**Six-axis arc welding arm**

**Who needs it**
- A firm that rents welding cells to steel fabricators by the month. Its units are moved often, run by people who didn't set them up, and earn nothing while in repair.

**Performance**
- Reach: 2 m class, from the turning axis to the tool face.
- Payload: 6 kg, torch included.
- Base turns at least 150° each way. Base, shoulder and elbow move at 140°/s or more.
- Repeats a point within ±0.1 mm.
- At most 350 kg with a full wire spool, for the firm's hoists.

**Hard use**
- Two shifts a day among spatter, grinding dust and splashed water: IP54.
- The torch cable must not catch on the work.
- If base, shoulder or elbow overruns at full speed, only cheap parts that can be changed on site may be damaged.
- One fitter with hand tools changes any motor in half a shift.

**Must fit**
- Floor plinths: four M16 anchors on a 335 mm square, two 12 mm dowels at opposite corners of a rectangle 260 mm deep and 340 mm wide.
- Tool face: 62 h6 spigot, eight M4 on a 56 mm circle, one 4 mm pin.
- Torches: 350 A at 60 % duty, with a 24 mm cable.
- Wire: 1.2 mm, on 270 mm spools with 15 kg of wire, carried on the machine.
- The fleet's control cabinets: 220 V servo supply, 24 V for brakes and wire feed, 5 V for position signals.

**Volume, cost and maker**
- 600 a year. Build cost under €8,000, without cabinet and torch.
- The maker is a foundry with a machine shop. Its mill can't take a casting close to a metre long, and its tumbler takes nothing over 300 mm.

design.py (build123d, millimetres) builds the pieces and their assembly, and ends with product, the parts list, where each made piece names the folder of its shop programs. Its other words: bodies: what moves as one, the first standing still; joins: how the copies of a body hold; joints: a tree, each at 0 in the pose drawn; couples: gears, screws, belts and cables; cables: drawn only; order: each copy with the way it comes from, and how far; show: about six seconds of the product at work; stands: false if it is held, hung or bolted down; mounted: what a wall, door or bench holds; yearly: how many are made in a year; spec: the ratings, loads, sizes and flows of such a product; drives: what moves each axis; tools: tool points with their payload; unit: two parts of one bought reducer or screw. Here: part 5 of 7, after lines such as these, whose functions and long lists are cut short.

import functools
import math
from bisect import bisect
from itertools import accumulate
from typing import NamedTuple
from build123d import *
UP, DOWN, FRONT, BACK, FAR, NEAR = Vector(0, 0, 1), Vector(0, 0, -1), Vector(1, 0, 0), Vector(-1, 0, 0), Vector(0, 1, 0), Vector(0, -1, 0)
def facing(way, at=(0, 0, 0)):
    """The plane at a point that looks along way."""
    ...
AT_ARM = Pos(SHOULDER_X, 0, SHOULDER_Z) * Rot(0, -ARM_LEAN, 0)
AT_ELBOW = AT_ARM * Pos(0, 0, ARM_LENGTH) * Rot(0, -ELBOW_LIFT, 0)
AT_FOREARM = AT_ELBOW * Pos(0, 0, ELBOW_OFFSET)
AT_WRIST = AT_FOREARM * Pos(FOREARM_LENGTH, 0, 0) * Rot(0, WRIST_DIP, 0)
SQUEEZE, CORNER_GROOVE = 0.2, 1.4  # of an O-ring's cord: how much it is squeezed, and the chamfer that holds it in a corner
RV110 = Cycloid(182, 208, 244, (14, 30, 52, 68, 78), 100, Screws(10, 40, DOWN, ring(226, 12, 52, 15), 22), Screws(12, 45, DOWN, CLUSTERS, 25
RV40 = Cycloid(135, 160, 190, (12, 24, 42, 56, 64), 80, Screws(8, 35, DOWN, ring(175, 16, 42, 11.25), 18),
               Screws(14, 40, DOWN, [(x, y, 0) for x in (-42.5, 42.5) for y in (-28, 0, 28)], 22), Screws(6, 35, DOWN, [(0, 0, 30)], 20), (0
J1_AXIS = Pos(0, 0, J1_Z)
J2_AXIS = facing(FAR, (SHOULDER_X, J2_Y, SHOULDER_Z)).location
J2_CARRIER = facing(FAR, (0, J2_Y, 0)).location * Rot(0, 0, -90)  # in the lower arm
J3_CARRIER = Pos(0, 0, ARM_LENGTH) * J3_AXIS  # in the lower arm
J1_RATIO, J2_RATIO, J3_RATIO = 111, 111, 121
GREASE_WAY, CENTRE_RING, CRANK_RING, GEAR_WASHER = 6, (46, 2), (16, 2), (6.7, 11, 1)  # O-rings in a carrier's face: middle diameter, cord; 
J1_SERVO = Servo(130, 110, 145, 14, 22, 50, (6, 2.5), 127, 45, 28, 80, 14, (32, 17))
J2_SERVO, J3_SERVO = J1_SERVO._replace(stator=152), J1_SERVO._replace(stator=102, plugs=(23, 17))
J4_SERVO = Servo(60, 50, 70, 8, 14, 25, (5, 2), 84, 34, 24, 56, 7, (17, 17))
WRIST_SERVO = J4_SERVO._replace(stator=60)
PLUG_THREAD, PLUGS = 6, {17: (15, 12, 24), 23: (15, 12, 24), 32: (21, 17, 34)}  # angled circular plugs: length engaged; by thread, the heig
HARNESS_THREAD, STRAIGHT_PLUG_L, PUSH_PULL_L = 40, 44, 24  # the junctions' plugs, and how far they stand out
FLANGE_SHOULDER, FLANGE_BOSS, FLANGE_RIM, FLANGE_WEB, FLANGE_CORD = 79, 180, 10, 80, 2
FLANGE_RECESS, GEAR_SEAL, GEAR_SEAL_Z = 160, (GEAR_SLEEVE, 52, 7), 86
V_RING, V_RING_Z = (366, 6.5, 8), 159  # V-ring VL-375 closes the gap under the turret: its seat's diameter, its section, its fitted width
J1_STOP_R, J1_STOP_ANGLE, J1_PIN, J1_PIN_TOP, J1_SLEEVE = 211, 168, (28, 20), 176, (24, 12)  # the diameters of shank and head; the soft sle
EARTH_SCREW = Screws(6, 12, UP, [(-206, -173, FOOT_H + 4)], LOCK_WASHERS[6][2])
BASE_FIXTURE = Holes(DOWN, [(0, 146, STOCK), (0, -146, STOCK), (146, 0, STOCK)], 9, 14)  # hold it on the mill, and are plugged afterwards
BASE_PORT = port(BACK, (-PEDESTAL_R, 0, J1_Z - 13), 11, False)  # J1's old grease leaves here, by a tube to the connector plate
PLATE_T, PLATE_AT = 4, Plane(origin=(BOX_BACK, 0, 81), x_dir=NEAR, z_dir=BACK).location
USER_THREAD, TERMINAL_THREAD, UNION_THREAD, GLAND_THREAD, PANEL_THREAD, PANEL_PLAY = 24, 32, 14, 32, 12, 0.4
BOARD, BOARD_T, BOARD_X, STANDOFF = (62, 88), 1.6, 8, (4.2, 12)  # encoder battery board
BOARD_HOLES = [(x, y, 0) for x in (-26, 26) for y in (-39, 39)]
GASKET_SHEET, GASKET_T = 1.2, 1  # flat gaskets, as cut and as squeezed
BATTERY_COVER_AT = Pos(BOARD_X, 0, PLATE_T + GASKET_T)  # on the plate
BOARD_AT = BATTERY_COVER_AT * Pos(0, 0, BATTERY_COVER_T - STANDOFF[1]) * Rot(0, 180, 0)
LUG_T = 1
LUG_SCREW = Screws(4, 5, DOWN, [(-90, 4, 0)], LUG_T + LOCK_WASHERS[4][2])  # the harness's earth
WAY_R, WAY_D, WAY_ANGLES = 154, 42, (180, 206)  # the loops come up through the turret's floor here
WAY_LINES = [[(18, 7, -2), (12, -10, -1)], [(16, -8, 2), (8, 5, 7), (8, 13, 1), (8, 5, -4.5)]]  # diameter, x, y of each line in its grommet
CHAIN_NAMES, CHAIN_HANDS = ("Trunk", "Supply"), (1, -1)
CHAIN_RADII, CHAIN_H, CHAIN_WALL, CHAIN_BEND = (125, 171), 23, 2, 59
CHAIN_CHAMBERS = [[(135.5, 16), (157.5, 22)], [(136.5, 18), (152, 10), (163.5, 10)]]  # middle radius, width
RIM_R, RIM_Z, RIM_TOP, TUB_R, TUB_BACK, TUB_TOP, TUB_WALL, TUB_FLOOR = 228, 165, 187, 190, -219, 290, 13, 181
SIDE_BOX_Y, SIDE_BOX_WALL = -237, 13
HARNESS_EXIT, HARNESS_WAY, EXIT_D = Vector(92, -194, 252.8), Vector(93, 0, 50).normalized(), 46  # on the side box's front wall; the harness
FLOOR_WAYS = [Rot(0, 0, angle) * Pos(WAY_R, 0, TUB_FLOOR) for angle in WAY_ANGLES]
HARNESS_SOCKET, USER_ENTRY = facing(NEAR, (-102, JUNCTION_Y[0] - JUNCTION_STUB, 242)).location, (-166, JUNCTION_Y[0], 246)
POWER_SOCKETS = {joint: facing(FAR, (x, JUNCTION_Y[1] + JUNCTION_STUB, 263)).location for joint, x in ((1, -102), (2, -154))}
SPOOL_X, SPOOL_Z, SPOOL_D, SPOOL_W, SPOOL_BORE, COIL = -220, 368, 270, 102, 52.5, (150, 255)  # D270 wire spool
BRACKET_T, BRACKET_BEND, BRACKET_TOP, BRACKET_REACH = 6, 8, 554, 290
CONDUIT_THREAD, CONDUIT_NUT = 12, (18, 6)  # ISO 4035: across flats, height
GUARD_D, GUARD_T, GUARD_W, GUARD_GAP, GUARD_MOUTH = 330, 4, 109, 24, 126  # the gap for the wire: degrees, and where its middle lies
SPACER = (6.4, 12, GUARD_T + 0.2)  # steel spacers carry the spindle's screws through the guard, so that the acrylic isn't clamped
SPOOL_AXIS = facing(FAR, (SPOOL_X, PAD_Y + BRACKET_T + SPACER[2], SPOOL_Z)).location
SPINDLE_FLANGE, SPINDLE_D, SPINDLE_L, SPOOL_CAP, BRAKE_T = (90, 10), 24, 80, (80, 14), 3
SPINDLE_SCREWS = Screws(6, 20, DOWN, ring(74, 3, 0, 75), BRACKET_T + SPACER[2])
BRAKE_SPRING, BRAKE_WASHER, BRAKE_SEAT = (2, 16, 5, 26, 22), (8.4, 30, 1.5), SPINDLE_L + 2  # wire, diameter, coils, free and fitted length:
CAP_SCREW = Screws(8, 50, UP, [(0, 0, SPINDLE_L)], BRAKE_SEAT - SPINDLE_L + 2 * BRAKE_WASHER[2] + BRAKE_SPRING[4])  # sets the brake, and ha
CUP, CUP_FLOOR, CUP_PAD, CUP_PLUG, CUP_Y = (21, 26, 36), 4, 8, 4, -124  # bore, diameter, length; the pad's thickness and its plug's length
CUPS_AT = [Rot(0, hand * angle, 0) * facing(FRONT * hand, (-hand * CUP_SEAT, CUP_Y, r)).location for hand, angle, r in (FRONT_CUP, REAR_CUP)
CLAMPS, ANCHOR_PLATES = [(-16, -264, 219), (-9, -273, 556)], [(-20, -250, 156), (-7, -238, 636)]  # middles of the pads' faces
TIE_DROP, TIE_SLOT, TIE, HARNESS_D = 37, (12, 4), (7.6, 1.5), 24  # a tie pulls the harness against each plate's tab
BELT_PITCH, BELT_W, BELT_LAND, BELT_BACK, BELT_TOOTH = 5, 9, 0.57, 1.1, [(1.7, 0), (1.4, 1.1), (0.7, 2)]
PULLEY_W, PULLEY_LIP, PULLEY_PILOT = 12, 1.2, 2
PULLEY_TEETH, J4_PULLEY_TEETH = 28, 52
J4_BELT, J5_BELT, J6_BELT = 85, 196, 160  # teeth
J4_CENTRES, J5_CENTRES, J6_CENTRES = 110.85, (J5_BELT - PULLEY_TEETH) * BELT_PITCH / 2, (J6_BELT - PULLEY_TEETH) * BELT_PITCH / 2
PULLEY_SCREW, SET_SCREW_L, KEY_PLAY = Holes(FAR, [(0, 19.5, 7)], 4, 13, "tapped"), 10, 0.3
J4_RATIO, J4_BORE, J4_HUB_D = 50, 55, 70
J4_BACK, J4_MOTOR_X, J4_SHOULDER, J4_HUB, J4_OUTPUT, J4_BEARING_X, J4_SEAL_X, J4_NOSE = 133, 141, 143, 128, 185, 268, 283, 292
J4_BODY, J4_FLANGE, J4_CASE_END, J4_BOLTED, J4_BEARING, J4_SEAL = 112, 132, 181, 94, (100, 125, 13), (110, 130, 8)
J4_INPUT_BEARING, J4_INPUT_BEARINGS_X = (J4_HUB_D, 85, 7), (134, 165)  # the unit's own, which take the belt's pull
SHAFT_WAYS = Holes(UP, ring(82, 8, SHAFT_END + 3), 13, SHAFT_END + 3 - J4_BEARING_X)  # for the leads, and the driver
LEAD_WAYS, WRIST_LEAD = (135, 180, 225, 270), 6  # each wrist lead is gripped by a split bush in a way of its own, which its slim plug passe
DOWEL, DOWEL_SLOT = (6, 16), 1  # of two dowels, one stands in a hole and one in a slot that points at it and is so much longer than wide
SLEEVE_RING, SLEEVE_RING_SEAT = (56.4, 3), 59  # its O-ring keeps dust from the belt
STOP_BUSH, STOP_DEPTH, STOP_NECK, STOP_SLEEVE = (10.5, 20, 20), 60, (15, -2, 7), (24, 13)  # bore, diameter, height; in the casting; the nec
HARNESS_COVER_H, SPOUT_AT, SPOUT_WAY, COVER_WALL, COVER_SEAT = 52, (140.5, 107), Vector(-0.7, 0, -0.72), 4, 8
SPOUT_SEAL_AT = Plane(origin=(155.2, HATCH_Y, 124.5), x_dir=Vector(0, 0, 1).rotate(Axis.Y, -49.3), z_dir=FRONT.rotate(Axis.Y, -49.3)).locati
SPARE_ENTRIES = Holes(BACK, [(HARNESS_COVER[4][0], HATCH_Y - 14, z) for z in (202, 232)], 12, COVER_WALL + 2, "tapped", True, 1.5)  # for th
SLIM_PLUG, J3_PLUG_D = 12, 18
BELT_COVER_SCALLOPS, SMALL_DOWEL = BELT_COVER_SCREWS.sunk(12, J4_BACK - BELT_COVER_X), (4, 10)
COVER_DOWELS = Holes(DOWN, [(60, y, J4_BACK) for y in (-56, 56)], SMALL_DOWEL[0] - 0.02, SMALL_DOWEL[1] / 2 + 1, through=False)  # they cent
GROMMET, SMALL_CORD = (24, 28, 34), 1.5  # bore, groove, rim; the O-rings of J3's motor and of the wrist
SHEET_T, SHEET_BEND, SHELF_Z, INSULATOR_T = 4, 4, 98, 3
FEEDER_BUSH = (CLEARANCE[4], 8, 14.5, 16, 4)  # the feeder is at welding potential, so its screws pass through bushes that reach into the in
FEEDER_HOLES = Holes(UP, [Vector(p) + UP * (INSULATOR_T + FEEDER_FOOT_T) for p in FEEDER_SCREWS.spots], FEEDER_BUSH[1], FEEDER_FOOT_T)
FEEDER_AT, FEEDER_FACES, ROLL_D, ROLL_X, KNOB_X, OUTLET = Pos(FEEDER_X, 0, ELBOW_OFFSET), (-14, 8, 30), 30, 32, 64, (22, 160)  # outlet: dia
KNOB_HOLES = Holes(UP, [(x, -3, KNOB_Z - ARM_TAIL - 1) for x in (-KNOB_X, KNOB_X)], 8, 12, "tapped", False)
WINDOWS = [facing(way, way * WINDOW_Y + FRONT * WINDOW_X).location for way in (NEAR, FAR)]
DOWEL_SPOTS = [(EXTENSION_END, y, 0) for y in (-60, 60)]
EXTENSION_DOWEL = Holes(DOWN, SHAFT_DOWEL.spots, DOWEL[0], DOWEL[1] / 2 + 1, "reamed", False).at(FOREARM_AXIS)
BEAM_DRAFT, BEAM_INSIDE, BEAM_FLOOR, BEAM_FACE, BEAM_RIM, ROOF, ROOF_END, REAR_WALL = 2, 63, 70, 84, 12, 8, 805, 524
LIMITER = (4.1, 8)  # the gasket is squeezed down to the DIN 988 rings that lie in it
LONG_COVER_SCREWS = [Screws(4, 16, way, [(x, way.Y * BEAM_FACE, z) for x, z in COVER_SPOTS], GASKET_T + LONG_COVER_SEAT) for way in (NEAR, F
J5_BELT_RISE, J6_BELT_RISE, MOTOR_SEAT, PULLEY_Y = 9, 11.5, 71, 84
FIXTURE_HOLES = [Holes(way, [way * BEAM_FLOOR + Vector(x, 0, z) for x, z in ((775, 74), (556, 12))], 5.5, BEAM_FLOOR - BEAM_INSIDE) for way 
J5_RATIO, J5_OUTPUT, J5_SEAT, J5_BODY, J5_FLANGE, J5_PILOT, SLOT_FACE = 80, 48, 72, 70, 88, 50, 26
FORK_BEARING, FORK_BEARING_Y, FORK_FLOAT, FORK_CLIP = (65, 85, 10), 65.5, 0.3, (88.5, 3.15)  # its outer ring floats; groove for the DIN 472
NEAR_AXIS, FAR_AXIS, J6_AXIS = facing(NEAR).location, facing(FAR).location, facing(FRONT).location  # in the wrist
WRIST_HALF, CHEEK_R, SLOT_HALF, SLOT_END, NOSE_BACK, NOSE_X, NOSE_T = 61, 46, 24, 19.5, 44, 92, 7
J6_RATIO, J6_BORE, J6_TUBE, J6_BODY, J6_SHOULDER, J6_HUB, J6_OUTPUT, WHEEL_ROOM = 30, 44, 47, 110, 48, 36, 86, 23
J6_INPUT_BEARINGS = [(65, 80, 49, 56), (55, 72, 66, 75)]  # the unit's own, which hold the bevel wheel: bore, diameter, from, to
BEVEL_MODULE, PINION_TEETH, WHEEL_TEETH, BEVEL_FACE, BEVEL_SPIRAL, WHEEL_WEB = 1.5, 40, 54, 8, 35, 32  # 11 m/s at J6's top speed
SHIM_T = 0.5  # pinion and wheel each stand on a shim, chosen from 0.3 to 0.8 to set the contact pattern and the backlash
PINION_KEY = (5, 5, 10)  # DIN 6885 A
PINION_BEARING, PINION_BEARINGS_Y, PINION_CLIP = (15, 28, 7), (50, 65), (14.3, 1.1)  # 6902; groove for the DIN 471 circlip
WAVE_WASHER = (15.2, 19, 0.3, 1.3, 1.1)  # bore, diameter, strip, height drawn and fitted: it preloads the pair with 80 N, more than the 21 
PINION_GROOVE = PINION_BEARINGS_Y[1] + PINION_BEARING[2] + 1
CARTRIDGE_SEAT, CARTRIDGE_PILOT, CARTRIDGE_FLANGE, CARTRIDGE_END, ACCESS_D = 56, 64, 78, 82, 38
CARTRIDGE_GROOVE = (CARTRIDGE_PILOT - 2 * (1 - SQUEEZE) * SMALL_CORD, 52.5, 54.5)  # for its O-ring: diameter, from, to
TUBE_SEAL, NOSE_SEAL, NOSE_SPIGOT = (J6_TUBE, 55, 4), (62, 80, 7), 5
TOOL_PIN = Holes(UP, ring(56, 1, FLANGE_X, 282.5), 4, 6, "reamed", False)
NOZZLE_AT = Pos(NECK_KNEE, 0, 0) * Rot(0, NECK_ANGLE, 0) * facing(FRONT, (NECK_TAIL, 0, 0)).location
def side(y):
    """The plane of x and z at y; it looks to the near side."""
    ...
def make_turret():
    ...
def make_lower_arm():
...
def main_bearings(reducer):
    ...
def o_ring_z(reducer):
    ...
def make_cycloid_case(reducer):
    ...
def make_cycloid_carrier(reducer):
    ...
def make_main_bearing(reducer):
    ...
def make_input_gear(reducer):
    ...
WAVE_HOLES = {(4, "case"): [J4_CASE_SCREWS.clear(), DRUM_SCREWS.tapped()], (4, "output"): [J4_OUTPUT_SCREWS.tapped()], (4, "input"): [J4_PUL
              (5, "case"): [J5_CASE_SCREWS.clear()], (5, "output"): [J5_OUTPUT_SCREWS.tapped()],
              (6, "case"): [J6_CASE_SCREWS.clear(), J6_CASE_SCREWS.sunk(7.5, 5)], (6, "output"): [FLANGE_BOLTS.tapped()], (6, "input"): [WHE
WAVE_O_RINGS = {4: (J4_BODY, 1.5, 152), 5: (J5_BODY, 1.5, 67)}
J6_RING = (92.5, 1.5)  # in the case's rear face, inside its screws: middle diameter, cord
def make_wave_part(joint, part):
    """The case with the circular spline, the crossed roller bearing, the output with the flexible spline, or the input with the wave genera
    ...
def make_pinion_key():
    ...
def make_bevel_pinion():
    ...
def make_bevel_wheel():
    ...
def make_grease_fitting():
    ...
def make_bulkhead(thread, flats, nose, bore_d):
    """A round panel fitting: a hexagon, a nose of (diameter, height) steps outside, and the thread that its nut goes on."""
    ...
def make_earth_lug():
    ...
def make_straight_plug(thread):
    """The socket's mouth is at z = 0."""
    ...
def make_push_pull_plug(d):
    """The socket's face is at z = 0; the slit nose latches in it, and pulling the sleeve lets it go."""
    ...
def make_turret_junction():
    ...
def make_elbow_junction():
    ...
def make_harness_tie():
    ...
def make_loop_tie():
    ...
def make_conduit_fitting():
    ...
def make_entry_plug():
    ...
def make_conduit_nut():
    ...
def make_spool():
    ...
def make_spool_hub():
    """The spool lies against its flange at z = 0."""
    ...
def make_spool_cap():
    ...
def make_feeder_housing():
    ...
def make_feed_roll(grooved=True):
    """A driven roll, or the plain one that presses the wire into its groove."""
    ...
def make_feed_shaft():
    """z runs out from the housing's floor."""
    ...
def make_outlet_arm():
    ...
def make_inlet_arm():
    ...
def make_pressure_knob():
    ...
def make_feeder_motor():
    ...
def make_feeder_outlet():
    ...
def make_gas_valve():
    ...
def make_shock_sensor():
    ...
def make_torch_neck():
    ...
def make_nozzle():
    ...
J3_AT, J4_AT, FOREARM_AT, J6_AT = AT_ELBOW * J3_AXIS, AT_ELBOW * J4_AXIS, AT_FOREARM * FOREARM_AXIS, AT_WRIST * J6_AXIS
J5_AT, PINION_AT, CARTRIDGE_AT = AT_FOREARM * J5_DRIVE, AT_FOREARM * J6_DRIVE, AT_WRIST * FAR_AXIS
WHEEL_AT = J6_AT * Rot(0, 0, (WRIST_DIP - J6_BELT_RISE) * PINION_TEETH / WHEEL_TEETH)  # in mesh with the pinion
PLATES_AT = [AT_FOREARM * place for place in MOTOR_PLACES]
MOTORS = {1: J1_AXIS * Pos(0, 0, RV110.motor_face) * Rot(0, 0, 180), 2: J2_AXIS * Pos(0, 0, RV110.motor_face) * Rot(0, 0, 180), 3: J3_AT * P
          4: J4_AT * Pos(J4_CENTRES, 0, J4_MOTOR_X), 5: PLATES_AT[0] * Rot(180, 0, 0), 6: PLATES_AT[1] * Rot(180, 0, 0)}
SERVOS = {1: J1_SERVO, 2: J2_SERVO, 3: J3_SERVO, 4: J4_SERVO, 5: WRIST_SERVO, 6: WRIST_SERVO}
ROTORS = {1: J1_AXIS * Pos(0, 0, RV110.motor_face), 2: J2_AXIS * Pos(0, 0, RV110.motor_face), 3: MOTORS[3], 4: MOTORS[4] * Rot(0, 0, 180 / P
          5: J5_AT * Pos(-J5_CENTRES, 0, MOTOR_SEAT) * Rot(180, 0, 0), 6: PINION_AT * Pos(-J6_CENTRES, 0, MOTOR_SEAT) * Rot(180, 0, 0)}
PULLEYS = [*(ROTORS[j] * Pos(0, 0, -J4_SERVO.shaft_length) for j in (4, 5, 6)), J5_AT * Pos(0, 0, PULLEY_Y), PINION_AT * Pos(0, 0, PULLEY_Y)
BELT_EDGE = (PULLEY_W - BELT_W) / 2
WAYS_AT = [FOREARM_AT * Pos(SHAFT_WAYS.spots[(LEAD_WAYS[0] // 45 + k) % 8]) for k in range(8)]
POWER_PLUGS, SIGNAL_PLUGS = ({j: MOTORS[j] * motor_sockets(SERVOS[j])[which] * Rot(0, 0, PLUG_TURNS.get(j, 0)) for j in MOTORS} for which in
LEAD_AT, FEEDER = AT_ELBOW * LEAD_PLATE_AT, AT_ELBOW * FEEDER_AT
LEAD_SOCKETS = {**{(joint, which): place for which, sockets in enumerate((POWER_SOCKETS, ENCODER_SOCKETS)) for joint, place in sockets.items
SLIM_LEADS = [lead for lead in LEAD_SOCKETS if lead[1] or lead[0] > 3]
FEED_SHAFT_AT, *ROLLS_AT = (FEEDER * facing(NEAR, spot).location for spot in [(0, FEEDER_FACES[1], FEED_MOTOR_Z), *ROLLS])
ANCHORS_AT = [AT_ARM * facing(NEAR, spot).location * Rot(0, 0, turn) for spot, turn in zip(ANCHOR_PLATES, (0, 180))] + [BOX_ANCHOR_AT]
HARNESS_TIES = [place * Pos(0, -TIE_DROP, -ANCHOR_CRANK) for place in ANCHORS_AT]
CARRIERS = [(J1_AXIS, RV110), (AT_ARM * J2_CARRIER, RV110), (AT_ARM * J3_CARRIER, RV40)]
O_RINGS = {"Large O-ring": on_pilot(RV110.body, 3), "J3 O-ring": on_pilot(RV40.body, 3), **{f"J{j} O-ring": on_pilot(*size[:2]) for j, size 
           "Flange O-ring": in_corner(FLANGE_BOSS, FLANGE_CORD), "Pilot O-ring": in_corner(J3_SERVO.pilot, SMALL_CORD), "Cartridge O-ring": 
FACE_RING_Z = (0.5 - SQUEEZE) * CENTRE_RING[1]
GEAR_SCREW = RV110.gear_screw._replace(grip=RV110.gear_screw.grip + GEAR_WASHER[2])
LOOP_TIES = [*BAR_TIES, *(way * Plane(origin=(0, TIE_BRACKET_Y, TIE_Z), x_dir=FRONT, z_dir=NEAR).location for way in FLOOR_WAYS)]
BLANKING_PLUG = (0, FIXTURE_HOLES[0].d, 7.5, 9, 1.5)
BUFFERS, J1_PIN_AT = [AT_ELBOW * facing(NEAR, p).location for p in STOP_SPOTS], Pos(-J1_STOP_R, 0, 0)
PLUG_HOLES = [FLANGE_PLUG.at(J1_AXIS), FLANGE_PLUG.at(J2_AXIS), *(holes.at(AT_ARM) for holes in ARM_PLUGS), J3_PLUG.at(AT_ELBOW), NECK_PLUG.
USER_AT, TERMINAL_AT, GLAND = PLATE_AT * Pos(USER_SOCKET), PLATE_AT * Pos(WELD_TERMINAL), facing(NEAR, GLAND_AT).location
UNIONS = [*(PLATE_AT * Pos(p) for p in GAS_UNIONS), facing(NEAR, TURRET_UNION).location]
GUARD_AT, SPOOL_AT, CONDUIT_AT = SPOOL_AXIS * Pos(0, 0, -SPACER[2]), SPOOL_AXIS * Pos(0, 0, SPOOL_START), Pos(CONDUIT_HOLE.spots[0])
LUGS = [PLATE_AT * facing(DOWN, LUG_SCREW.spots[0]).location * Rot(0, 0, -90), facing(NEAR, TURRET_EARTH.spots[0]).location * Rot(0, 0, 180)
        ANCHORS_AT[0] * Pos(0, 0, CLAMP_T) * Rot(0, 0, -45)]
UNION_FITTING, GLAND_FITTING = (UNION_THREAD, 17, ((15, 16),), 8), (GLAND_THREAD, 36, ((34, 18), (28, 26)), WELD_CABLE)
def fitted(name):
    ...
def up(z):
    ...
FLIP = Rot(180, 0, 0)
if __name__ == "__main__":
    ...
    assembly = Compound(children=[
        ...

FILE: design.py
        *[PLATE_AT * BOARD_AT * Pos(p) * up(-STANDOFF[1]) * make_ring(3, STANDOFF[0], 0, STANDOFF[1]) for p in BOARD_HOLES],  # Standoff
        PLATE_AT * BOARD_AT * make_battery_board(),  # Battery board-1
        PLATE_AT * BATTERY_COVER_AT * make_battery_cover(),  # Battery cover-1
        PLATE_AT * BATTERY_COVER_AT * up(-GASKET_T) * make_battery_gasket(),  # Battery gasket-1
        UNIONS[2] * up(UNION_FITTING[2][0][1]) * make_collared(0, UNION_FITTING[3], 20, 11, 8),  # Union plug-1
        facing(BACK, BASE_PORT.spots[0]).location * make_grease_fitting(),  # Grease fitting-1
        *[facing(DOWN, spot).location * make_collared(0, BASE_FIXTURE.d, 11.5, 13, 1.5) for spot in BASE_FIXTURE.spots],  # Floor plug
        up(V_RING_Z) * make_v_ring(),  # V-ring-1
        J1_PIN_AT * make_j1_stop_pin(),  # J1 stop pin-1
        J1_PIN_AT * make_ring(J1_PIN[1] - 0.4, J1_SLEEVE[0], J1_PIN_TOP - J1_SLEEVE[1], J1_PIN_TOP, 0.5),  # J1 buffer-1
        Pos(EARTH_SCREW.spots[0]) * make_lock_washer(EARTH_SCREW.d),  # Earth washer-1
        *[place * make_earth_lug() for place in LUGS],  # Earth lug
        *[place * up(LUG_T) * make_lock_washer(LUG_SCREW.d) for place in LUGS],  # Lug washer
        Pos() * make_tie_bar(),  # Tie bar-1
        Pos() * make_cable_chain(0, False),  # Trunk chain lower run-1
        Pos() * make_cable_chain(0, True),  # Trunk chain upper run-1
        Pos() * make_cable_chain(1, False),  # Supply chain lower run-1
        Pos() * make_cable_chain(1, True),  # Supply chain upper run-1
        *fitted("Chain foot screw"),  # Chain foot screw
        *fitted("Chain head screw"),  # Chain head screw
        *[way * make_tie_bracket() for way in FLOOR_WAYS],  # Tie bracket
        *[place * make_loop_tie() for place in LOOP_TIES],  # Loop tie
        *[facing(holes.way, holes.spots[0]).location * make_screw_plug() for holes in PLUG_HOLES],  # Screw plug

        Pos() * make_turret(),  # Turret-1
        *[axis * make_cycloid_case(RV110) for axis in (J1_AXIS, J2_AXIS)],  # Large reducer case
        *[axis * make_cycloid_carrier(RV110) for axis in (J1_AXIS, AT_ARM * J2_CARRIER)],  # Large reducer carrier
        *[axis * up(z) * make_main_bearing(RV110) for axis in (J1_AXIS, J2_AXIS) for z in main_bearings(RV110)],  # Large main bearing
        *[axis * make_input_gear(RV110) for axis in (J1_AXIS, J2_AXIS)],  # Large input gear
        *[axis * up(o_ring_z(RV110)) * make_o_ring(*O_RINGS["Large O-ring"]) for axis in (J1_AXIS, J2_AXIS)],  # Large O-ring
        *[place * up(FACE_RING_Z) * make_o_ring(*CENTRE_RING) for place, _ in CARRIERS],  # Centre O-ring
        *[place * Pos(reducer.crank) * up(FACE_RING_Z) * make_o_ring(*CRANK_RING) for place, reducer in CARRIERS],  # Crank O-ring
        *[axis * up(FLANGE_SHOULDER + corner_gap(FLANGE_CORD)) * make_o_ring(*O_RINGS["Flange O-ring"]) for axis in (J1_AXIS, J2_AXIS)],  # Flange O-ring
        *[axis * Pos(GEAR_SCREW.seats()[0]) * make_ring(*GEAR_WASHER[:2], 0, GEAR_WASHER[2]) for axis in (J1_AXIS, J2_AXIS)],  # Bonded seal
        *[axis * make_motor_flange() for axis in (J1_AXIS, J2_AXIS)],  # Motor flange
        *[axis * up(GEAR_SEAL_Z + GEAR_SEAL[2]) * FLIP * make_lip_seal(GEAR_SEAL) for axis in (J1_AXIS, J2_AXIS)],  # Gear seal
        MOTORS[1] * make_stator(J1_SERVO),  # J1 stator-1
        ROTORS[1] * make_rotor(J1_SERVO),  # J1 rotor-1
        MOTORS[1] * make_brake(J1_SERVO),  # J1 brake-1
        MOTORS[1] * make_encoder(J1_SERVO),  # J1 encoder-1
        MOTORS[2] * make_stator(J2_SERVO),  # J2 stator-1
        ROTORS[2] * make_rotor(J2_SERVO),  # J2 rotor-1
        MOTORS[2] * make_brake(J2_SERVO),  # J2 brake-1
        MOTORS[2] * make_encoder(J2_SERVO),  # J2 encoder-1
        *[POWER_PLUGS[j] * make_plug(SERVOS[j].plugs[0]) for j in (1, 2)],  # Large power plug
        POWER_PLUGS[3] * make_plug(J3_SERVO.plugs[0]),  # J3 power plug-1
        *[POWER_PLUGS[j] * make_plug(SERVOS[j].plugs[0]) for j in (4, 5, 6)],  # Small power plug
        *[SIGNAL_PLUGS[j] * make_plug(SERVOS[j].plugs[1]) for j in MOTORS],  # Encoder plug
        *[AT_ARM * place * make_crush_cup() for place in CUPS_AT],  # Crush cup
        *fitted("Crush cup screw"),  # Crush cup screw
        *fitted("Rear cup screw"),  # Rear cup screw
        *[AT_ARM * place * up(CUP[2]) * make_collared(0, CUP[0] + 0.04, CUP_PAD + CUP_PLUG, CUP[1], CUP_PAD) for place in CUPS_AT],  # Cup pad
        FLOOR_WAYS[0] * make_trunk_grommet(),  # Trunk grommet-1
        FLOOR_WAYS[1] * make_supply_grommet(),  # Supply grommet-1
        Plane(origin=HARNESS_EXIT, z_dir=HARNESS_WAY).location * make_harness_grommet(),  # Harness grommet-1
        *[place * make_stop_bush() for place in BUFFERS],  # Stop bush
        *[place * make_ring(STOP_BUSH[1] - 0.4, STOP_SLEEVE[0], STOP_BUSH[2] - STOP_SLEEVE[1], STOP_BUSH[2], 0.5) for place in BUFFERS],  # Buffer
        SIDE_PLATE_AT * make_side_plate(),  # Side plate-1
        GLAND * make_bulkhead(*GLAND_FITTING),  # Cable gland-1
        up(TUB_TOP) * make_turret_lid(),  # Turret lid-1
        Pos() * make_turret_junction(),  # Turret junction-1
        HARNESS_SOCKET * make_straight_plug(HARNESS_THREAD),  # Harness plug-1
        *[mouth * make_straight_plug(J1_SERVO.plugs[0]) for mouth in POWER_SOCKETS.values()],  # Straight power plug
        *[LEAD_SOCKETS[lead] * make_push_pull_plug(SLIM_PLUG) for lead in SLIM_LEADS],  # Push-pull plug
        LEAD_SOCKETS[3, 0] * make_push_pull_plug(J3_PLUG_D),  # J3 push-pull plug-1
        Pos() * make_spool_bracket(),  # Spool bracket-1
        GUARD_AT * make_guard_disc(),  # Guard disc-1
        GUARD_AT * up(GUARD_T) * Rot(0, 0, GUARD_GAP / 2 - GUARD_MOUTH) * make_guard_band(),  # Guard band-1
        *[GUARD_AT * Pos(spot) * make_ring(*SPACER[:2], 0, SPACER[2]) for spot in SPINDLE_SCREWS.spots],  # Spacer
        SPOOL_AXIS * make_spindle(),  # Spindle-1
        SPOOL_AT * make_spool(),  # Spool-1
        SPOOL_AT * make_ring(*COIL, 5, SPOOL_W - 5),  # Wire coil-1
        SPOOL_AXIS * up(SPINDLE_FLANGE[1]) * make_ring(SPINDLE_D, SPOOL_CAP[0], 0, BRAKE_T + 0.3),  # Spool brake-1
        SPOOL_AT * make_spool_hub(),  # Spool hub-1
        *[SPOOL_AXIS * up(z) * make_ring(*BRAKE_WASHER[:2], 0, BRAKE_WASHER[2]) for z in (BRAKE_SEAT, SPINDLE_L + CAP_SCREW.grip - BRAKE_WASHER[2])],  # Brake washer
        SPOOL_AXIS * up(BRAKE_SEAT + BRAKE_WASHER[2]) * make_brake_spring(),  # Brake spring-1
        SPOOL_AT * up(SPOOL_W) * make_spool_cap(),  # Spool cap-1
        CONDUIT_AT * make_conduit_fitting(),  # Conduit fitting-1
        CONDUIT_AT * up(-BRACKET_T - CONDUIT_NUT[1]) * make_conduit_nut(),  # Conduit nut-1

        AT_ARM * make_lower_arm(),  # Lower arm-1
        *[AT_ARM * facing(NEAR, spot).location * make_cable_clamp() for spot in CLAMPS],  # Cable clamp
        *[place * make_anchor_plate() for place in ANCHORS_AT],  # Anchor plate
        *[place * make_harness_tie() for place in HARNESS_TIES],  # Harness tie

        AT_ELBOW * make_elbow_housing(),  # Elbow housing-1
        J3_AT * make_cycloid_case(RV40),  # J3 reducer case-1
        AT_ARM * J3_CARRIER * make_cycloid_carrier(RV40),  # J3 reducer carrier-1
        *[J3_AT * up(z) * make_main_bearing(RV40) for z in main_bearings(RV40)],  # J3 main bearing
        J3_AT * make_input_gear(RV40),  # J3 input gear-1
        J3_AT * up(o_ring_z(RV40)) * make_o_ring(*O_RINGS["J3 O-ring"]),  # J3 O-ring-1
        *[place * up(-corner_gap(SMALL_CORD)) * make_o_ring(*O_RINGS["Pilot O-ring"]) for place in (MOTORS[3], J6_AT * up(NOSE_X))],  # Pilot O-ring
        MOTORS[3] * make_stator(J3_SERVO),  # J3 stator-1
        ROTORS[3] * make_rotor(J3_SERVO),  # J3 rotor-1
        MOTORS[3] * make_brake(J3_SERVO),  # J3 brake-1
        MOTORS[3] * make_encoder(J3_SERVO),  # J3 encoder-1
        J4_AT * make_wave_part(4, "case"),  # J4 reducer case-1
        J4_AT * make_wave_part(4, "bearing"),  # J4 output bearing-1
        FOREARM_AT * make_wave_part(4, "output"),  # J4 reducer output-1
        J4_AT * make_wave_part(4, "input"),  # J4 wave generator-1
        *[J4_AT * up(x) * make_ring(*J4_INPUT_BEARING[:2], 0, J4_INPUT_BEARING[2], 0.3) for x in J4_INPUT_BEARINGS_X],  # J4 input bearing
        J4_AT * Pos(J4_CENTRES, 0, J4_BACK - SHEET_T) * make_nut_plate(),  # Nut plate-1
        J4_AT * up(WAVE_O_RINGS[4][2]) * make_o_ring(*O_RINGS["J4 O-ring"]),  # J4 O-ring-1
        J4_AT * J4_PULLEY_AT * make_large_pulley(),  # Large pulley-1
        MOTORS[4] * make_stator(J4_SERVO),  # J4 stator-1
        ROTORS[4] * make_rotor(J4_SERVO),  # J4 rotor-1
        MOTORS[4] * make_brake(J4_SERVO),  # J4 brake-1
        MOTORS[4] * make_encoder(J4_SERVO),  # J4 encoder-1
        *[place * make_pulley() for place in PULLEYS],  # Pulley
        *[place * facing(FAR, (0, J4_SERVO.shaft / 2 - 0.01 + SET_SCREW_L, PULLEY_SCREW.spots[0][2])).location * make_set_screw() for place in PULLEYS],  # Set screw
        J4_AT * up(J4_HUB - PULLEY_W + BELT_EDGE) * Rot(0, 0, 180) * make_belt(J4_BELT, J4_CENTRES, J4_PULLEY_TEETH),  # J4 belt-1
        J4_AT * up(J4_BEARING_X) * make_race(J4_BEARING, True),  # J4 bearing outer ring-1
        J4_AT * up(J4_BEARING_X) * make_race(J4_BEARING, False),  # J4 bearing inner ring-1
        J4_AT * up(J4_NOSE) * FLIP * make_lip_seal(J4_SEAL),  # J4 seal-1
        J4_AT * make_belt_cover(),  # Belt cover-1
        *[J4_AT * Pos(spot) * up(-SMALL_DOWEL[1] / 2) * make_ring(0, SMALL_DOWEL[0], 0, SMALL_DOWEL[1], 0.4) for spot in COVER_DOWELS.spots],  # Cover dowel
        J4_AT * make_guide_sleeve(),  # Guide sleeve-1
        AT_ELBOW * make_harness_cover(),  # Harness cover-1
        AT_ELBOW * SPOUT_SEAL_AT * make_spout_seal(),  # Spout seal-1
        *[AT_ELBOW * facing(BACK, spot).location * make_entry_plug() for spot in SPARE_ENTRIES.spots],  # Entry plug
        AT_ELBOW * make_elbow_junction(),  # Elbow junction-1
        LEAD_AT * make_lead_plate(),  # Lead plate-1
        LEAD_AT * make_grommet(),  # Grommet-1
        AT_ELBOW * make_feeder_bracket(),  # Feeder bracket-1
        AT_ELBOW * make_feeder_shelf(),  # Feeder shelf-1
        AT_ELBOW * up(SHELF_Z + SHEET_T) * make_insulating_plate(),  # Insulating plate-1
        *[AT_ELBOW * Pos(spot) * make_collared(*FEEDER_BUSH) for spot in FEEDER_HOLES.spots],  # Insulating bush
        FEEDER * make_feeder_housing(),  # Feeder housing-1
        *[place * make_feed_roll() for place in ROLLS_AT[::2]],  # Feed roll
        *[place * make_feed_roll(False) for place in ROLLS_AT[1::2]],  # Pressure roll
        FEED_SHAFT_AT * make_feed_shaft(),  # Feed shaft-1
        FEEDER * make_inlet_arm(),  # Inlet arm-1
        FEEDER * make_outlet_arm(),  # Outlet arm-1
        *[FEEDER * Pos(spot) * make_pressure_knob() for spot in KNOB_HOLES.spots],  # Pressure knob
        FEEDER * make_feeder_motor(),  # Feeder motor-1
        FEEDER * make_feeder_outlet(),  # Feeder outlet-1
        FEEDER * make_gas_valve(),  # Gas valve-1

        FOREARM_AT * make_forearm_shaft(),  # Forearm shaft-1
        FOREARM_AT * up(J4_OUTPUT) * make_o_ring(*SLEEVE_RING),  # Sleeve O-ring-1
        *[place * make_collared(WRIST_LEAD, SHAFT_WAYS.d + 0.4, SHAFT_WAYS.depth + 2, 16, 2) for place in WAYS_AT[:len(LEAD_WAYS)]],  # Lead bush
        *[place * make_collared(0, SHAFT_WAYS.d + 0.4, 12, 16, 2) for place in WAYS_AT[len(LEAD_WAYS):]],  # Way plug
        AT_FOREARM * make_extension(),  # Extension-1
        *[AT_FOREARM * place * make_window_plate() for place in WINDOWS],  # Window plate
        *[AT_FOREARM * facing(FRONT, spot).location * up(-DOWEL[1] / 2) * make_ring(0, DOWEL[0], 0, DOWEL[1], 0.6) for spot in DOWEL_SPOTS + EXTENSION_DOWEL.spots],  # Dowel
        AT_FOREARM * make_forearm(),  # Forearm-1
        *[AT_FOREARM * side(y).location * make_cover_gasket() for y in (-BEAM_FACE, BEAM_FACE + GASKET_T)],  # Cover gasket
        *[AT_FOREARM * facing(screws.way, spot).location * make_ring(*LIMITER, 0, GASKET_T) for screws in LONG_COVER_SCREWS for spot in screws.spots],  # Shim ring
        *[AT_FOREARM * facing(-holes.way, spot - holes.way * holes.depth).location * make_collared(*BLANKING_PLUG) for holes in FIXTURE_HOLES for spot in holes.spots],  # Blanking plug
        AT_FOREARM * make_near_cover(),  # Near cover-1
        AT_FOREARM * make_far_cover(),  # Far cover-1
        AT_FOREARM * make_under_guard(),  # Under guard-1
        *[place * make_motor_plate() for place in PLATES_AT],  # Motor plate
        *[MOTORS[j] * make_stator(WRIST_SERVO) for j in (5, 6)],  # Wrist stator
        *[ROTORS[j] * make_rotor(WRIST_SERVO) for j in (5, 6)],  # Wrist rotor
        *[MOTORS[j] * make_brake(WRIST_SERVO) for j in (5, 6)],  # Wrist brake
        *[MOTORS[j] * make_encoder(WRIST_SERVO) for j in (5, 6)],  # Wrist encoder
        J5_AT * up(PULLEY_Y + BELT_EDGE) * make_belt(J5_BELT, J5_CENTRES, PULLEY_TEETH),  # J5 belt-1
        PINION_AT * up(PULLEY_Y + BELT_EDGE) * make_belt(J6_BELT, J6_CENTRES, PULLEY_TEETH),  # J6 belt-1
        J5_AT * make_wave_part(5, "case"),  # J5 reducer case-1
        J5_AT * make_wave_part(5, "bearing"),  # J5 output bearing-1
        AT_WRIST * NEAR_AXIS * make_wave_part(5, "output"),  # J5 reducer output-1
        J5_AT * make_wave_part(5, "input"),  # J5 wave generator-1
        J5_AT * up(WAVE_O_RINGS[5][2]) * make_o_ring(*O_RINGS["J5 O-ring"]),  # J5 O-ring-1
        PINION_AT * up(FORK_BEARING_Y) * make_race(FORK_BEARING, True),  # Fork bearing outer ring-1
        PINION_AT * up(FORK_BEARING_Y) * make_race(FORK_BEARING, False),  # Fork bearing inner ring-1
        PINION_AT * up(FORK_BEARING_Y + FORK_BEARING[2]) * make_circlip(FORK_CLIP[0], -6, 3),  # Fork circlip-1

        AT_WRIST * make_wrist_housing(),  # Wrist housing-1
        CARTRIDGE_AT * up(25) * make_sealing_cap(),  # Sealing cap-1
        CARTRIDGE_AT * make_pinion_cartridge(),  # Pinion cartridge-1
        CARTRIDGE_AT * up(CARTRIDGE_SEAT - SHIM_T) * make_pinion_shim(),  # Pinion shim-1
        CARTRIDGE_AT * up(sum(CARTRIDGE_GROOVE[1:]) / 2) * make_o_ring(*O_RINGS["Cartridge O-ring"]),  # Cartridge O-ring-1
        *[PINION_AT * up(y) * make_race(PINION_BEARING, True) for y in PINION_BEARINGS_Y],  # Pinion bearing outer ring
        *[PINION_AT * up(y) * make_race(PINION_BEARING, False) for y in PINION_BEARINGS_Y],  # Pinion bearing inner ring
        PINION_AT * make_bevel_pinion(),  # Bevel pinion-1
        PINION_AT * make_pinion_key(),  # Pinion key-1
        PINION_AT * up(PINION_GROOVE + PINION_CLIP[1] - 1) * make_circlip(PINION_CLIP[0], 2.2, 1),  # Pinion circlip-1
        PINION_AT * up(PINION_GROOVE + PINION_CLIP[1] - 1 - WAVE_WASHER[3]) * make_wave_washer(),  # Wave washer-1
        PINION_AT * up(CARTRIDGE_END) * FLIP * make_lip_seal(PINION_BEARING),  # Pinion seal-1
        WHEEL_AT * make_bevel_wheel(),  # Bevel wheel-1
        WHEEL_AT * up(J6_HUB - SHIM_T) * make_wheel_shim(),  # Wheel shim-1
        J6_AT * make_wave_part(6, "case"),  # J6 reducer case-1
        J6_AT * make_wave_part(6, "bearing"),  # J6 output bearing-1
        J6_AT * make_wave_part(6, "output"),  # J6 reducer output-1
        WHEEL_AT * make_wave_part(6, "input"),  # J6 wave generator-1
        J6_AT * make_ring(*J6_INPUT_BEARINGS[0], 0.3),  # J6 rear bearing-1
        J6_AT * make_ring(*J6_INPUT_BEARINGS[1], 0.3),  # J6 front bearing-1
        J6_AT * up(J6_SHOULDER + (0.5 - SQUEEZE) * J6_RING[1]) * make_o_ring(*J6_RING),  # J6 O-ring-1

        J6_AT * up(WHEEL_ROOM) * make_lip_seal(TUBE_SEAL),  # Tube seal-1
        J6_AT * make_nose_plate(),  # Nose plate-1
        J6_AT * up(NOSE_X + NOSE_T) * FLIP * make_lip_seal(NOSE_SEAL),  # Nose seal-1
        J6_AT * make_tool_flange(),  # Tool flange-1
        J6_AT * Pos(TOOL_PIN.spots[0]) * up(-SMALL_DOWEL[1] / 2) * make_ring(0, SMALL_DOWEL[0], 0, SMALL_DOWEL[1], 0.4),  # Tool pin-1
        J6_AT * make_torch_mount(),  # Torch mount-1
        J6_AT * make_shock_sensor(),  # Shock sensor-1
        AT_WRIST * make_torch_neck(),  # Torch neck-1
        AT_WRIST * NOZZLE_AT * make_nozzle(),  # Nozzle-1

        *fitted("Earth screw"),  # Earth screw
        *fitted("Connector plate screw"),  # Connector plate screw
        *fitted("Socket screw"),  # Socket screw
        *fitted("Earth lug screw"),  # Earth lug screw
        *fitted("Tie bar screw"),  # Tie bar screw
        *fitted("Board screw"),  # Board screw
        *fitted("J1 carrier screw"),  # J1 carrier screw
        *fitted("J1 case screw"),  # J1 case screw
        *fitted("J1 flange screw"),  # J1 flange screw
        *fitted("J1 motor screw"),  # J1 motor screw
        *fitted("J1 gear screw"),  # J1 gear screw
        *fitted("J2 case screw"),  # J2 case screw
        *fitted("J2 flange screw"),  # J2 flange screw
        *fitted("J2 motor screw"),  # J2 motor screw
        *fitted("J2 gear screw"),  # J2 gear screw
        *fitted("Box anchor screw"),  # Box anchor screw
        *fitted("Battery cover screw"),  # Battery cover screw
        *fitted("Arm earth screw"),  # Arm earth screw
        *fitted("Side plate screw"),  # Side plate screw
        *fitted("Tie bracket screw"),  # Tie bracket screw
        *fitted("Turret earth screw"),  # Turret earth screw
        *fitted("Lid screw"),  # Lid screw
        *fitted("Turret junction screw"),  # Turret junction screw
        *fitted("Spool bracket screw"),  # Spool bracket screw
        *fitted("Spindle screw"),  # Spindle screw
        *fitted("Spool cap screw"),  # Spool cap screw
        *fitted("J2 carrier screw"),  # J2 carrier screw
        *fitted("J3 carrier screw"),  # J3 carrier screw
        *fitted("Clamp screw"),  # Clamp screw
        *fitted("J3 case screw"),  # J3 case screw
        *fitted("J3 motor screw"),  # J3 motor screw
        *fitted("J3 gear screw"),  # J3 gear screw
        *fitted("J3 buffer screw"),  # J3 buffer screw
        *fitted("J4 case screw"),  # J4 case screw
        J4_AT * make_lead_drum(),  # Lead drum-1
        *fitted("Drum screw"),  # Drum screw
        *fitted("J4 motor screw"),  # J4 motor screw
        *fitted("J4 pulley screw"),  # J4 pulley screw
        *fitted("Belt cover screw"),  # Belt cover screw
        *fitted("Sleeve screw"),  # Sleeve screw
        *fitted("Harness cover screw"),  # Harness cover screw
        *fitted("Elbow junction screw"),  # Elbow junction screw
        *fitted("Elbow earth screw"),  # Elbow earth screw
        *fitted("Lead plate screw"),  # Lead plate screw
        *fitted("Feeder bracket screw"),  # Feeder bracket screw
        *fitted("Feeder screw"),  # Feeder screw
        *fitted("Feeder motor screw"),  # Feeder motor screw
        *fitted("J4 output screw"),  # J4 output screw
        *fitted("Extension screw"),  # Extension screw
        *fitted("Forearm screw"),  # Forearm screw
        *fitted("Near window screw"),  # Near window screw
        *fitted("Far window screw"),  # Far window screw
        *fitted("Near cover screw"),  # Near cover screw
        *fitted("Far cover screw"),  # Far cover screw
        *fitted("Under guard screw"),  # Under guard screw
        *fitted("J5 motor screw"),  # J5 motor screw
        *fitted("J6 motor screw"),  # J6 motor screw
        *fitted("J5 plate screw"),  # J5 plate screw
        *fitted("J6 plate screw"),  # J6 plate screw
        *fitted("J5 case screw"),  # J5 case screw
        *fitted("J5 output screw"),  # J5 output screw
        *fitted("Cartridge screw"),  # Cartridge screw
        *fitted("J6 case screw"),  # J6 case screw
        *fitted("Nose screw"),  # Nose screw
        *fitted("Test screw"),  # Test screw
        *fitted("Bevel wheel screw"),  # Bevel wheel screw
        *fitted("Tool flange screw"),  # Tool flange screw
        *fitted("Mount screw"),  # Mount screw
        *fitted("Sensor screw"),  # Sensor screw
    ])


# ---- The product

BLUE, BLACK, PLATED = "#3d7ff5 paint", "#262626 paint", "zinc steel"
IRON, CAST_ALLOY, ALLOY, STEEL, DUCTILE_STEEL = "ductile iron", "aluminium A356", "aluminium 6061-T6", "mild steel S235", "structural steel S355"
MADE = {
    "Base": (IRON, BLUE), "Turret": (IRON, BLUE), "Lower arm": (IRON, BLUE), "Motor flange": (IRON, BLUE),
    "Elbow housing": (CAST_ALLOY, BLUE), "Belt cover": (CAST_ALLOY, BLUE), "Harness cover": (CAST_ALLOY, BLUE), "Extension": (CAST_ALLOY, BLUE), "Forearm": (CAST_ALLOY, BLUE),
    "Near cover": (CAST_ALLOY, BLUE), "Far cover": (CAST_ALLOY, BLUE), "Wrist housing": (CAST_ALLOY, BLUE),
    "Forearm shaft": (ALLOY, BLUE), "Nose plate": (ALLOY, BLUE), "Pulley": (ALLOY, "aluminium"), "Large pulley": (ALLOY, "aluminium"), "Spindle": (ALLOY, BLACK), "Torch mount": (ALLOY, BLACK),
    "Pinion cartridge": ("steel C45", "blackened steel"), "Tool flange": ("alloy steel 42CrMo4", "blackened steel"),
    "J1 stop pin": (DUCTILE_STEEL, "blackened steel"), "Stop bush": (DUCTILE_STEEL, "blackened steel"), "Crush cup": (ALLOY, "aluminium"),
    "Pinion shim": ("stainless steel 304", "stainless steel"), "Wheel shim": ("stainless steel 304", "stainless steel"),
    "Guide sleeve": ("acetal (POM)", "black plastic"), "Lead drum": ("acetal (POM)", "black plastic"), "Insulating plate": ("acetal (POM)", "white plastic"),
    "Connector plate": (STEEL, "brass"), "Battery cover": (STEEL, "brass"), "Turret lid": (STEEL, "blackened steel"),  # these are zinc plated, with a yellow and a black passivation
    "Side plate": (STEEL, BLACK), "Spool bracket": (DUCTILE_STEEL, BLACK), "Feeder bracket": (STEEL, BLACK), "Feeder shelf": (STEEL, BLACK), "Under guard": (STEEL, BLACK),
    "Cable clamp": (STEEL, PLATED), "Anchor plate": (STEEL, PLATED), "Motor plate": (STEEL, PLATED), "Nut plate": (STEEL, PLATED), "Tie bar": (STEEL, PLATED), "Tie bracket": (STEEL, PLATED),
    "Window plate": ("aluminium 5052-H32", BLUE), "Lead plate": ("aluminium 5052-H32", BLUE),
    "Guard disc": ("acrylic", "clear"), "Guard band": ("acrylic", "clear"), "Cover gasket": ("rubber NBR", "black rubber"), "Battery board": ("FR4", "green plastic"),
    "Battery gasket": ("foam", "black rubber"), "Spout seal": ("rubber NBR", "black rubber"), "Brake spring": ("spring steel", "steel"),
}


def xyz(point):
    return [round(v, 4) for v in Vector(point)]


def bought(name, material, finish, grams, *threads):
    return {"bought": name, "material": material, "finish": finish, "grams": grams, **({"threads": [t for group in threads for t in group]} if threads else {})}


def tapped(*patterns):
    return [{"male": False, "d": h.d, "pitch": h.pitch, "from": xyz(p), "to": xyz(Vector(p) - h.way * h.depth)} for h in patterns if h.kind == "tapped" for p in h.spots]


def threaded(male, d, pitch, start, end, place=Pos()):
    return [{"male": male, "d": d, "pitch": pitch, "from": xyz((place * up(start)).position), "to": xyz((place * up(end)).position)}]


def servo_pieces(prefix, servo, rating, grams):
    name = f"AC servo motor {servo.frame} frame 220 V {rating}, oil seal, thermal protector, 24 V brake, 17-bit absolute encoder"
    sockets = [threaded(True, thread, 1, -PLUG_THREAD, 0, mouth) for thread, mouth in zip(servo.plugs, motor_sockets(servo))]
    return {f"{prefix} stator": bought(name, "steel and aluminium", BLACK, round(0.56 * grams), tapped(motor_holes(servo))),
            f"{prefix} rotor": bought(name, "steel", "steel", round(0.24 * grams), tapped(shaft_hole(servo)) if servo.frame > 100 else []),
            f"{prefix} brake": bought(name, "steel and aluminium", BLACK, round(0.17 * grams), sockets[0]),
            f"{prefix} encoder": bought(name, "aluminium", BLACK, round(0.03 * grams), sockets[1])}


def cycloid_pieces(prefix, reducer, name, grams):
    return {f"{prefix} reducer case": bought(name, "steel", "blackened steel", round(0.32 * grams)),
            f"{prefix} reducer carrier": bought(name, "steel", "steel", round(0.58 * grams), tapped(reducer.carrier_screws.tapped())),
            f"{prefix} main bearing": bought(name, "bearing steel", "ground steel", round(0.04 * grams)),
            f"{prefix} input gear": bought(name, "steel", "ground steel", round(0.02 * grams))}


def wave_pieces(joint, name, grams):
    parts = [("reducer case", "case"), ("output bearing", "bearing"), ("reducer output", "output"), ("wave generator", "input")]
    return {f"J{joint} {title}": bought(name, "steel", "steel" if part == "case" else "ground steel", mass, tapped(*WAVE_HOLES.get((joint, part), []))) for (title, part), mass in zip(parts, grams)}


def bearing_pieces(prefix, name, grams):
    return {f"{prefix} bearing {ring_name} ring": bought(name, "bearing steel", "ground steel", round(share * grams)) for ring_name, share in (("outer", 0.65), ("inner", 0.35))}


def lip_seal(size, grams):
    return bought("rotary shaft seal {} x {} x {}, type A, nbr".format(*size), "rubber", "black rubber", grams)


def o_ring(middle, cord):
    return bought(f"O-ring {math.floor(middle - cord)} x {cord}, nbr", "rubber", "black rubber", round(middle * cord * cord / 330, 1))


def belt(teeth):
    return {**bought(f"timing belt round-tooth {BELT_PITCH} mm, {BELT_W} wide, endless, {teeth * BELT_PITCH} long, {teeth} teeth", "rubber", "black rubber", round(0.153 * teeth)), "flexible": True}


def panel_fitting(name, material, finish, grams, thread, pitch):
    return bought(name, material, finish, grams, threaded(True, thread, pitch, 0, -PANEL_THREAD))


def panel_nut(thread, pitch, grams):
    return bought(f"lock nut M{thread} x {pitch}", "brass", "nickel", grams, threaded(False, thread, pitch, -PLATE_T, -PLATE_T - 5))


def plug(name, thread, grams, form="angled"):
    return bought(f"{form} circular plug M{thread}, keyed, {name}", "zinc", "#3a3a3a paint", grams, threaded(False, thread, 1, -PLUG_THREAD, 0))


# The bevel set and the two hollow strain wave reducers are bought from gear makers, who make them to these sizes; the tube seal is J6's maker's
TORCH_UNIT = "robot MIG torch 350 A with shock sensor and insulating flange"
SOCKET_UNIT, SIGNAL_UNIT = "heavy-duty bulkhead connector size 16 B, male, 12 contacts 40 A and 17 contacts 10 A", "heavy-duty bulkhead connector size 16 B, female, 40 contacts, 10 A"
BEVEL_UNIT = f"spiral bevel gear set module {BEVEL_MODULE}, {PINION_TEETH}:{WHEEL_TEETH}, {BEVEL_SPIRAL} degrees, case-hardened and lapped"
SPOOL_UNIT = "D270 spool of 1.2 mm welding wire, 15 kg"
J4_UNIT, J6_UNIT = (f"hollow strain wave reducer {ratio}:1 with input on two sealed bearings, bore {d}, {torque} N m" for ratio, d, torque in ((J4_RATIO, J4_BORE, 76), (J6_RATIO, 48, 27)))
FEEDER_UNIT = f"four-roll wire feeder for 1.2 mm wire, rolls {ROLL_D}, sprung pressure arms, 24 V 80 W motor with encoder and gearbox, 3.5 N m at 155 rpm"
BOUGHT = {
    **servo_pieces("J1", J1_SERVO, "2 kW 9.55 N m at 2000 rpm, 3000 at most", 11500), **servo_pieces("J2", J2_SERVO, "3 kW 14.3 N m at 2000 rpm, 3000 at most", 13500),
    **servo_pieces("J3", J3_SERVO, "1.5 kW 4.77 N m at 3000 rpm, 4000 at most", 8000),
    **servo_pieces("J4", J4_SERVO, "400 W 1.27 N m at 3000 rpm, 5000 at most", 2000), **servo_pieces("Wrist", WRIST_SERVO, "200 W 0.64 N m at 3000 rpm, 5000 at most, tapped flange", 1500),
    **cycloid_pieces("Large", RV110, f"two-stage cycloidal reducer size 110, {J1_RATIO}:1, 1078 N m", 17400), **cycloid_pieces("J3", RV40, f"two-stage cycloidal reducer size 40, {J3_RATIO}:1, 412 N m", 9300),
    **wave_pieces(4, J4_UNIT, (1260, 210, 500, 560)), "J4 input bearing": bought(J4_UNIT, "bearing steel", "ground steel", 70), **wave_pieces(5, f"strain wave reducer {J5_RATIO}:1 with input shaft on two bearings, 34 N m", (560, 75, 210, 130)),
    **wave_pieces(6, J6_UNIT, (1060, 160, 275, 310)), "J6 rear bearing": bought(J6_UNIT, "bearing steel", "ground steel", 65), "J6 front bearing": bought(J6_UNIT, "bearing steel", "ground steel", 80),
    **bearing_pieces("J4", "thin section bearing 100 x 125 x 13, radial, sealed, 18.3 kN", 306), **bearing_pieces("Fork", "thin section bearing 65 x 85 x 10, radial, sealed, 11.9 kN", 126),
    "Pinion bearing outer ring": {"bought": "BEARING 6902"}, "Pinion bearing inner ring": {"bought": "BEARING 6902"},
    "Bevel pinion": bought(BEVEL_UNIT, "steel", "ground steel", 260), "Bevel wheel": bought(BEVEL_UNIT, "steel", "ground steel", 170),
    "Gear seal": lip_seal(GEAR_SEAL, 18), "J4 seal": lip_seal(J4_SEAL, 52), "Pinion seal": lip_seal(PINION_BEARING, 7), "Tube seal": lip_seal(TUBE_SEAL, 5), "Nose seal": lip_seal(NOSE_SEAL, 28),
    **{name: o_ring(*size) for name, size in O_RINGS.items()}, "Bonded seal": bought("bonded seal M6, {} x {} x {}, steel and nbr".format(*GEAR_WASHER), "steel", PLATED, 0.4),
    "Shim ring": bought(f"shim ring DIN 988 4 x {LIMITER[1]} x {GASKET_T}", "steel", "steel", 0.3), "Blanking plug": bought(f"blanking plug for a {FIXTURE_HOLES[0].d} mm hole, nbr", "rubber", "black rubber", 0.3),
    "Insulating bush": bought("insulating shoulder bush M4, {1} x {2}, flange {3}".format(*FEEDER_BUSH), "PPS-GF40", "black plastic", 1.9),
    "Lead bush": bought(f"split cable bush {WRIST_LEAD} x {SHAFT_WAYS.d}, {SHAFT_WAYS.depth} long, nbr", "rubber", "black rubber", 7), "Way plug": bought(f"blanking plug for a {SHAFT_WAYS.d} mm hole, nbr", "rubber", "black rubber", 2.2),
    "Entry plug": bought("blanking plug M12 x 1.5 with hexagon", "PA6", "black plastic", 3.3, threaded(True, SPARE_ENTRIES.d, SPARE_ENTRIES.pitch, 0, -COVER_WALL - 1)),
    "Sealing cap": bought(f"sealing cap {ACCESS_D} x 6, nbr", "rubber", "black rubber", 8),
    "J4 belt": belt(J4_BELT), "J5 belt": belt(J5_BELT), "J6 belt": belt(J6_BELT),
    "Fork circlip": {**bought("circlip for an 85 bore, 3 thick, groove 88.5 x 3.15", "spring steel", "blackened spring steel", 33), "flexible": True},
    "Pinion circlip": {**bought("circlip for a 15 shaft, 1 thick, groove 14.3 x 1.1", "spring steel", "blackened spring steel", 0.7), "flexible": True},
    "Wave washer": {**bought("wave spring washer {} x {} x {}, 1.6 high when free, 80 N at {fitted}".format(*WAVE_WASHER[:3], fitted=WAVE_WASHER[4]), "spring steel", "blackened spring steel", 0.3), "flexible": True},
    "Pinion key": bought("round-ended feather key {} x {} x {}".format(*PINION_KEY), "steel", "steel", 1.7),
    "Set screw": {"bought": f"ISO4026 M{PULLEY_SCREW.d}x{SET_SCREW_L}"}, "Dowel": {"bought": "ISO2338 {}x{}".format(*DOWEL)}, **{name: {"bought": "ISO2338 {}x{}".format(*SMALL_DOWEL)} for name in ("Tool pin", "Cover dowel")},
    "Standoff": {"bought": f"STANDOFF M3x{STANDOFF[1]}"},
    "Screw plug": bought("taper screw plug DIN 906 M10 x 1, hexagon socket 5, sealant coated", "steel", "blackened steel", 3.9, threaded(True, BASE_PORT.d, BASE_PORT.pitch, 0, -8)),
    "Grease fitting": bought("push-in fitting M10 x 1 taper for 8 mm tube, sealant coated", "brass", "nickel", 16, threaded(True, BASE_PORT.d, BASE_PORT.pitch, 0, -8)),
    "Union plug": bought("blanking plug for an 8 mm push-in fitting", "PA6", "black plastic", 1.2), "Floor plug": bought(f"blanking plug for a {BASE_FIXTURE.d} mm hole, nbr", "rubber", "black rubber", 0.9),
    "V-ring": bought("V-ring VL-375 for 365 to 385, stretched on from 337, nbr", "rubber", "black rubber", 42),
    **{f"{name} chain {run} run": bought(f"rotary cable chain {CHAIN_RADII[1] - CHAIN_RADII[0]} x {CHAIN_H}, bend radius {CHAIN_BEND}, self-supporting, {len(CHAIN_CHAMBERS[n])} chambers, with end brackets", "PA6-GF30", "black plastic", grams, threads)
       for n, name in enumerate(CHAIN_NAMES) for run, grams, threads in (("lower", 190, []), ("upper", 150, tapped(chain_threads(n))))},
    "J1 buffer": bought("polyurethane buffer sleeve {} x {}, 95 Shore A".format(*J1_SLEEVE), "TPU", "black plastic", 2.1),
    "Cup pad": bought(f"polyurethane buffer {CUP[1]} x {CUP_PAD} on a steel plug {CUP[0]}, 95 Shore A", "TPU", "black plastic", 22),
    **{name: bought(f"serrated lock washer DIN 6798 A M{d}, captive", "spring steel", PLATED, grams) for name, d, grams in (("Earth washer", 6, 0.3), ("Lug washer", 4, 0.1))},
    **{name: bought(f"split cable entry grommet for a {WAY_D} mm hole, pierced for {' + '.join(str(d) for d, *_ in lines)} mm, nbr", "rubber", "black rubber", 7) for name, lines in zip(("Trunk grommet", "Supply grommet"), WAY_LINES)},
    "Harness grommet": bought(f"split grommet {HARNESS_D} x {EXIT_D} for a wall of {SIDE_BOX_WALL}, nbr", "rubber", "black rubber", 24),
    "Buffer": bought("polyurethane buffer sleeve {} x {}, 95 Shore A".format(*STOP_SLEEVE), "TPU", "black plastic", 2.3),
    "Grommet": {**bought("split rubber grommet for a 28 mm hole, 2 mm panel, pierced for 8 + 6 + 6 + 5 mm", "rubber", "black rubber", 4), "flexible": True},
    "Large power plug": plug("power and brake, 50 A", 32, 120), "J3 power plug": plug("power and brake, 30 A", 23, 55), "Small power plug": plug("power and brake, 9 A", 17, 32), "Encoder plug": plug("8 contacts", 17, 32),
    "Socket housing": bought(SOCKET_UNIT, "aluminium", "#b9bcbe paint", 160), "Socket insert": bought(SOCKET_UNIT, "PC", "#77797b plastic", 70),
    "Signal housing": bought(SIGNAL_UNIT, "aluminium", "#b9bcbe paint", 160), "Signal insert": bought(SIGNAL_UNIT, "PC", "#77797b plastic", 90),
    "User socket": panel_fitting("circular panel socket M24, 16 contacts, 5 A", "zinc", BLACK, 45, USER_THREAD, 1), "User socket nut": panel_nut(USER_THREAD, 1, 12),
    "Welding terminal": panel_fitting("insulated welding current panel plug 400 A", "brass", "brass", 320, TERMINAL_THREAD, 1.5),
    "Cable gland": panel_fitting("cable gland M32 x 1.5 for 13 to 18 mm", "PA6", "white plastic", 26, GLAND_THREAD, 1.5), "Lock nut": panel_nut(GLAND_THREAD, 1.5, 14),
    "Gas union": panel_fitting("push-in bulkhead union for 8 mm tube", "brass", "nickel", 24, UNION_THREAD, 1), "Union nut": panel_nut(UNION_THREAD, 1, 4),
    "Earth lug": bought("crimped ring terminal M4 for 4 mm2", "copper", "tin", 1.6), "Spool brake": bought(f"felt washer {SPINDLE_D} x {SPOOL_CAP[0]} x {BRAKE_T}", "felt", "grey felt", 4),
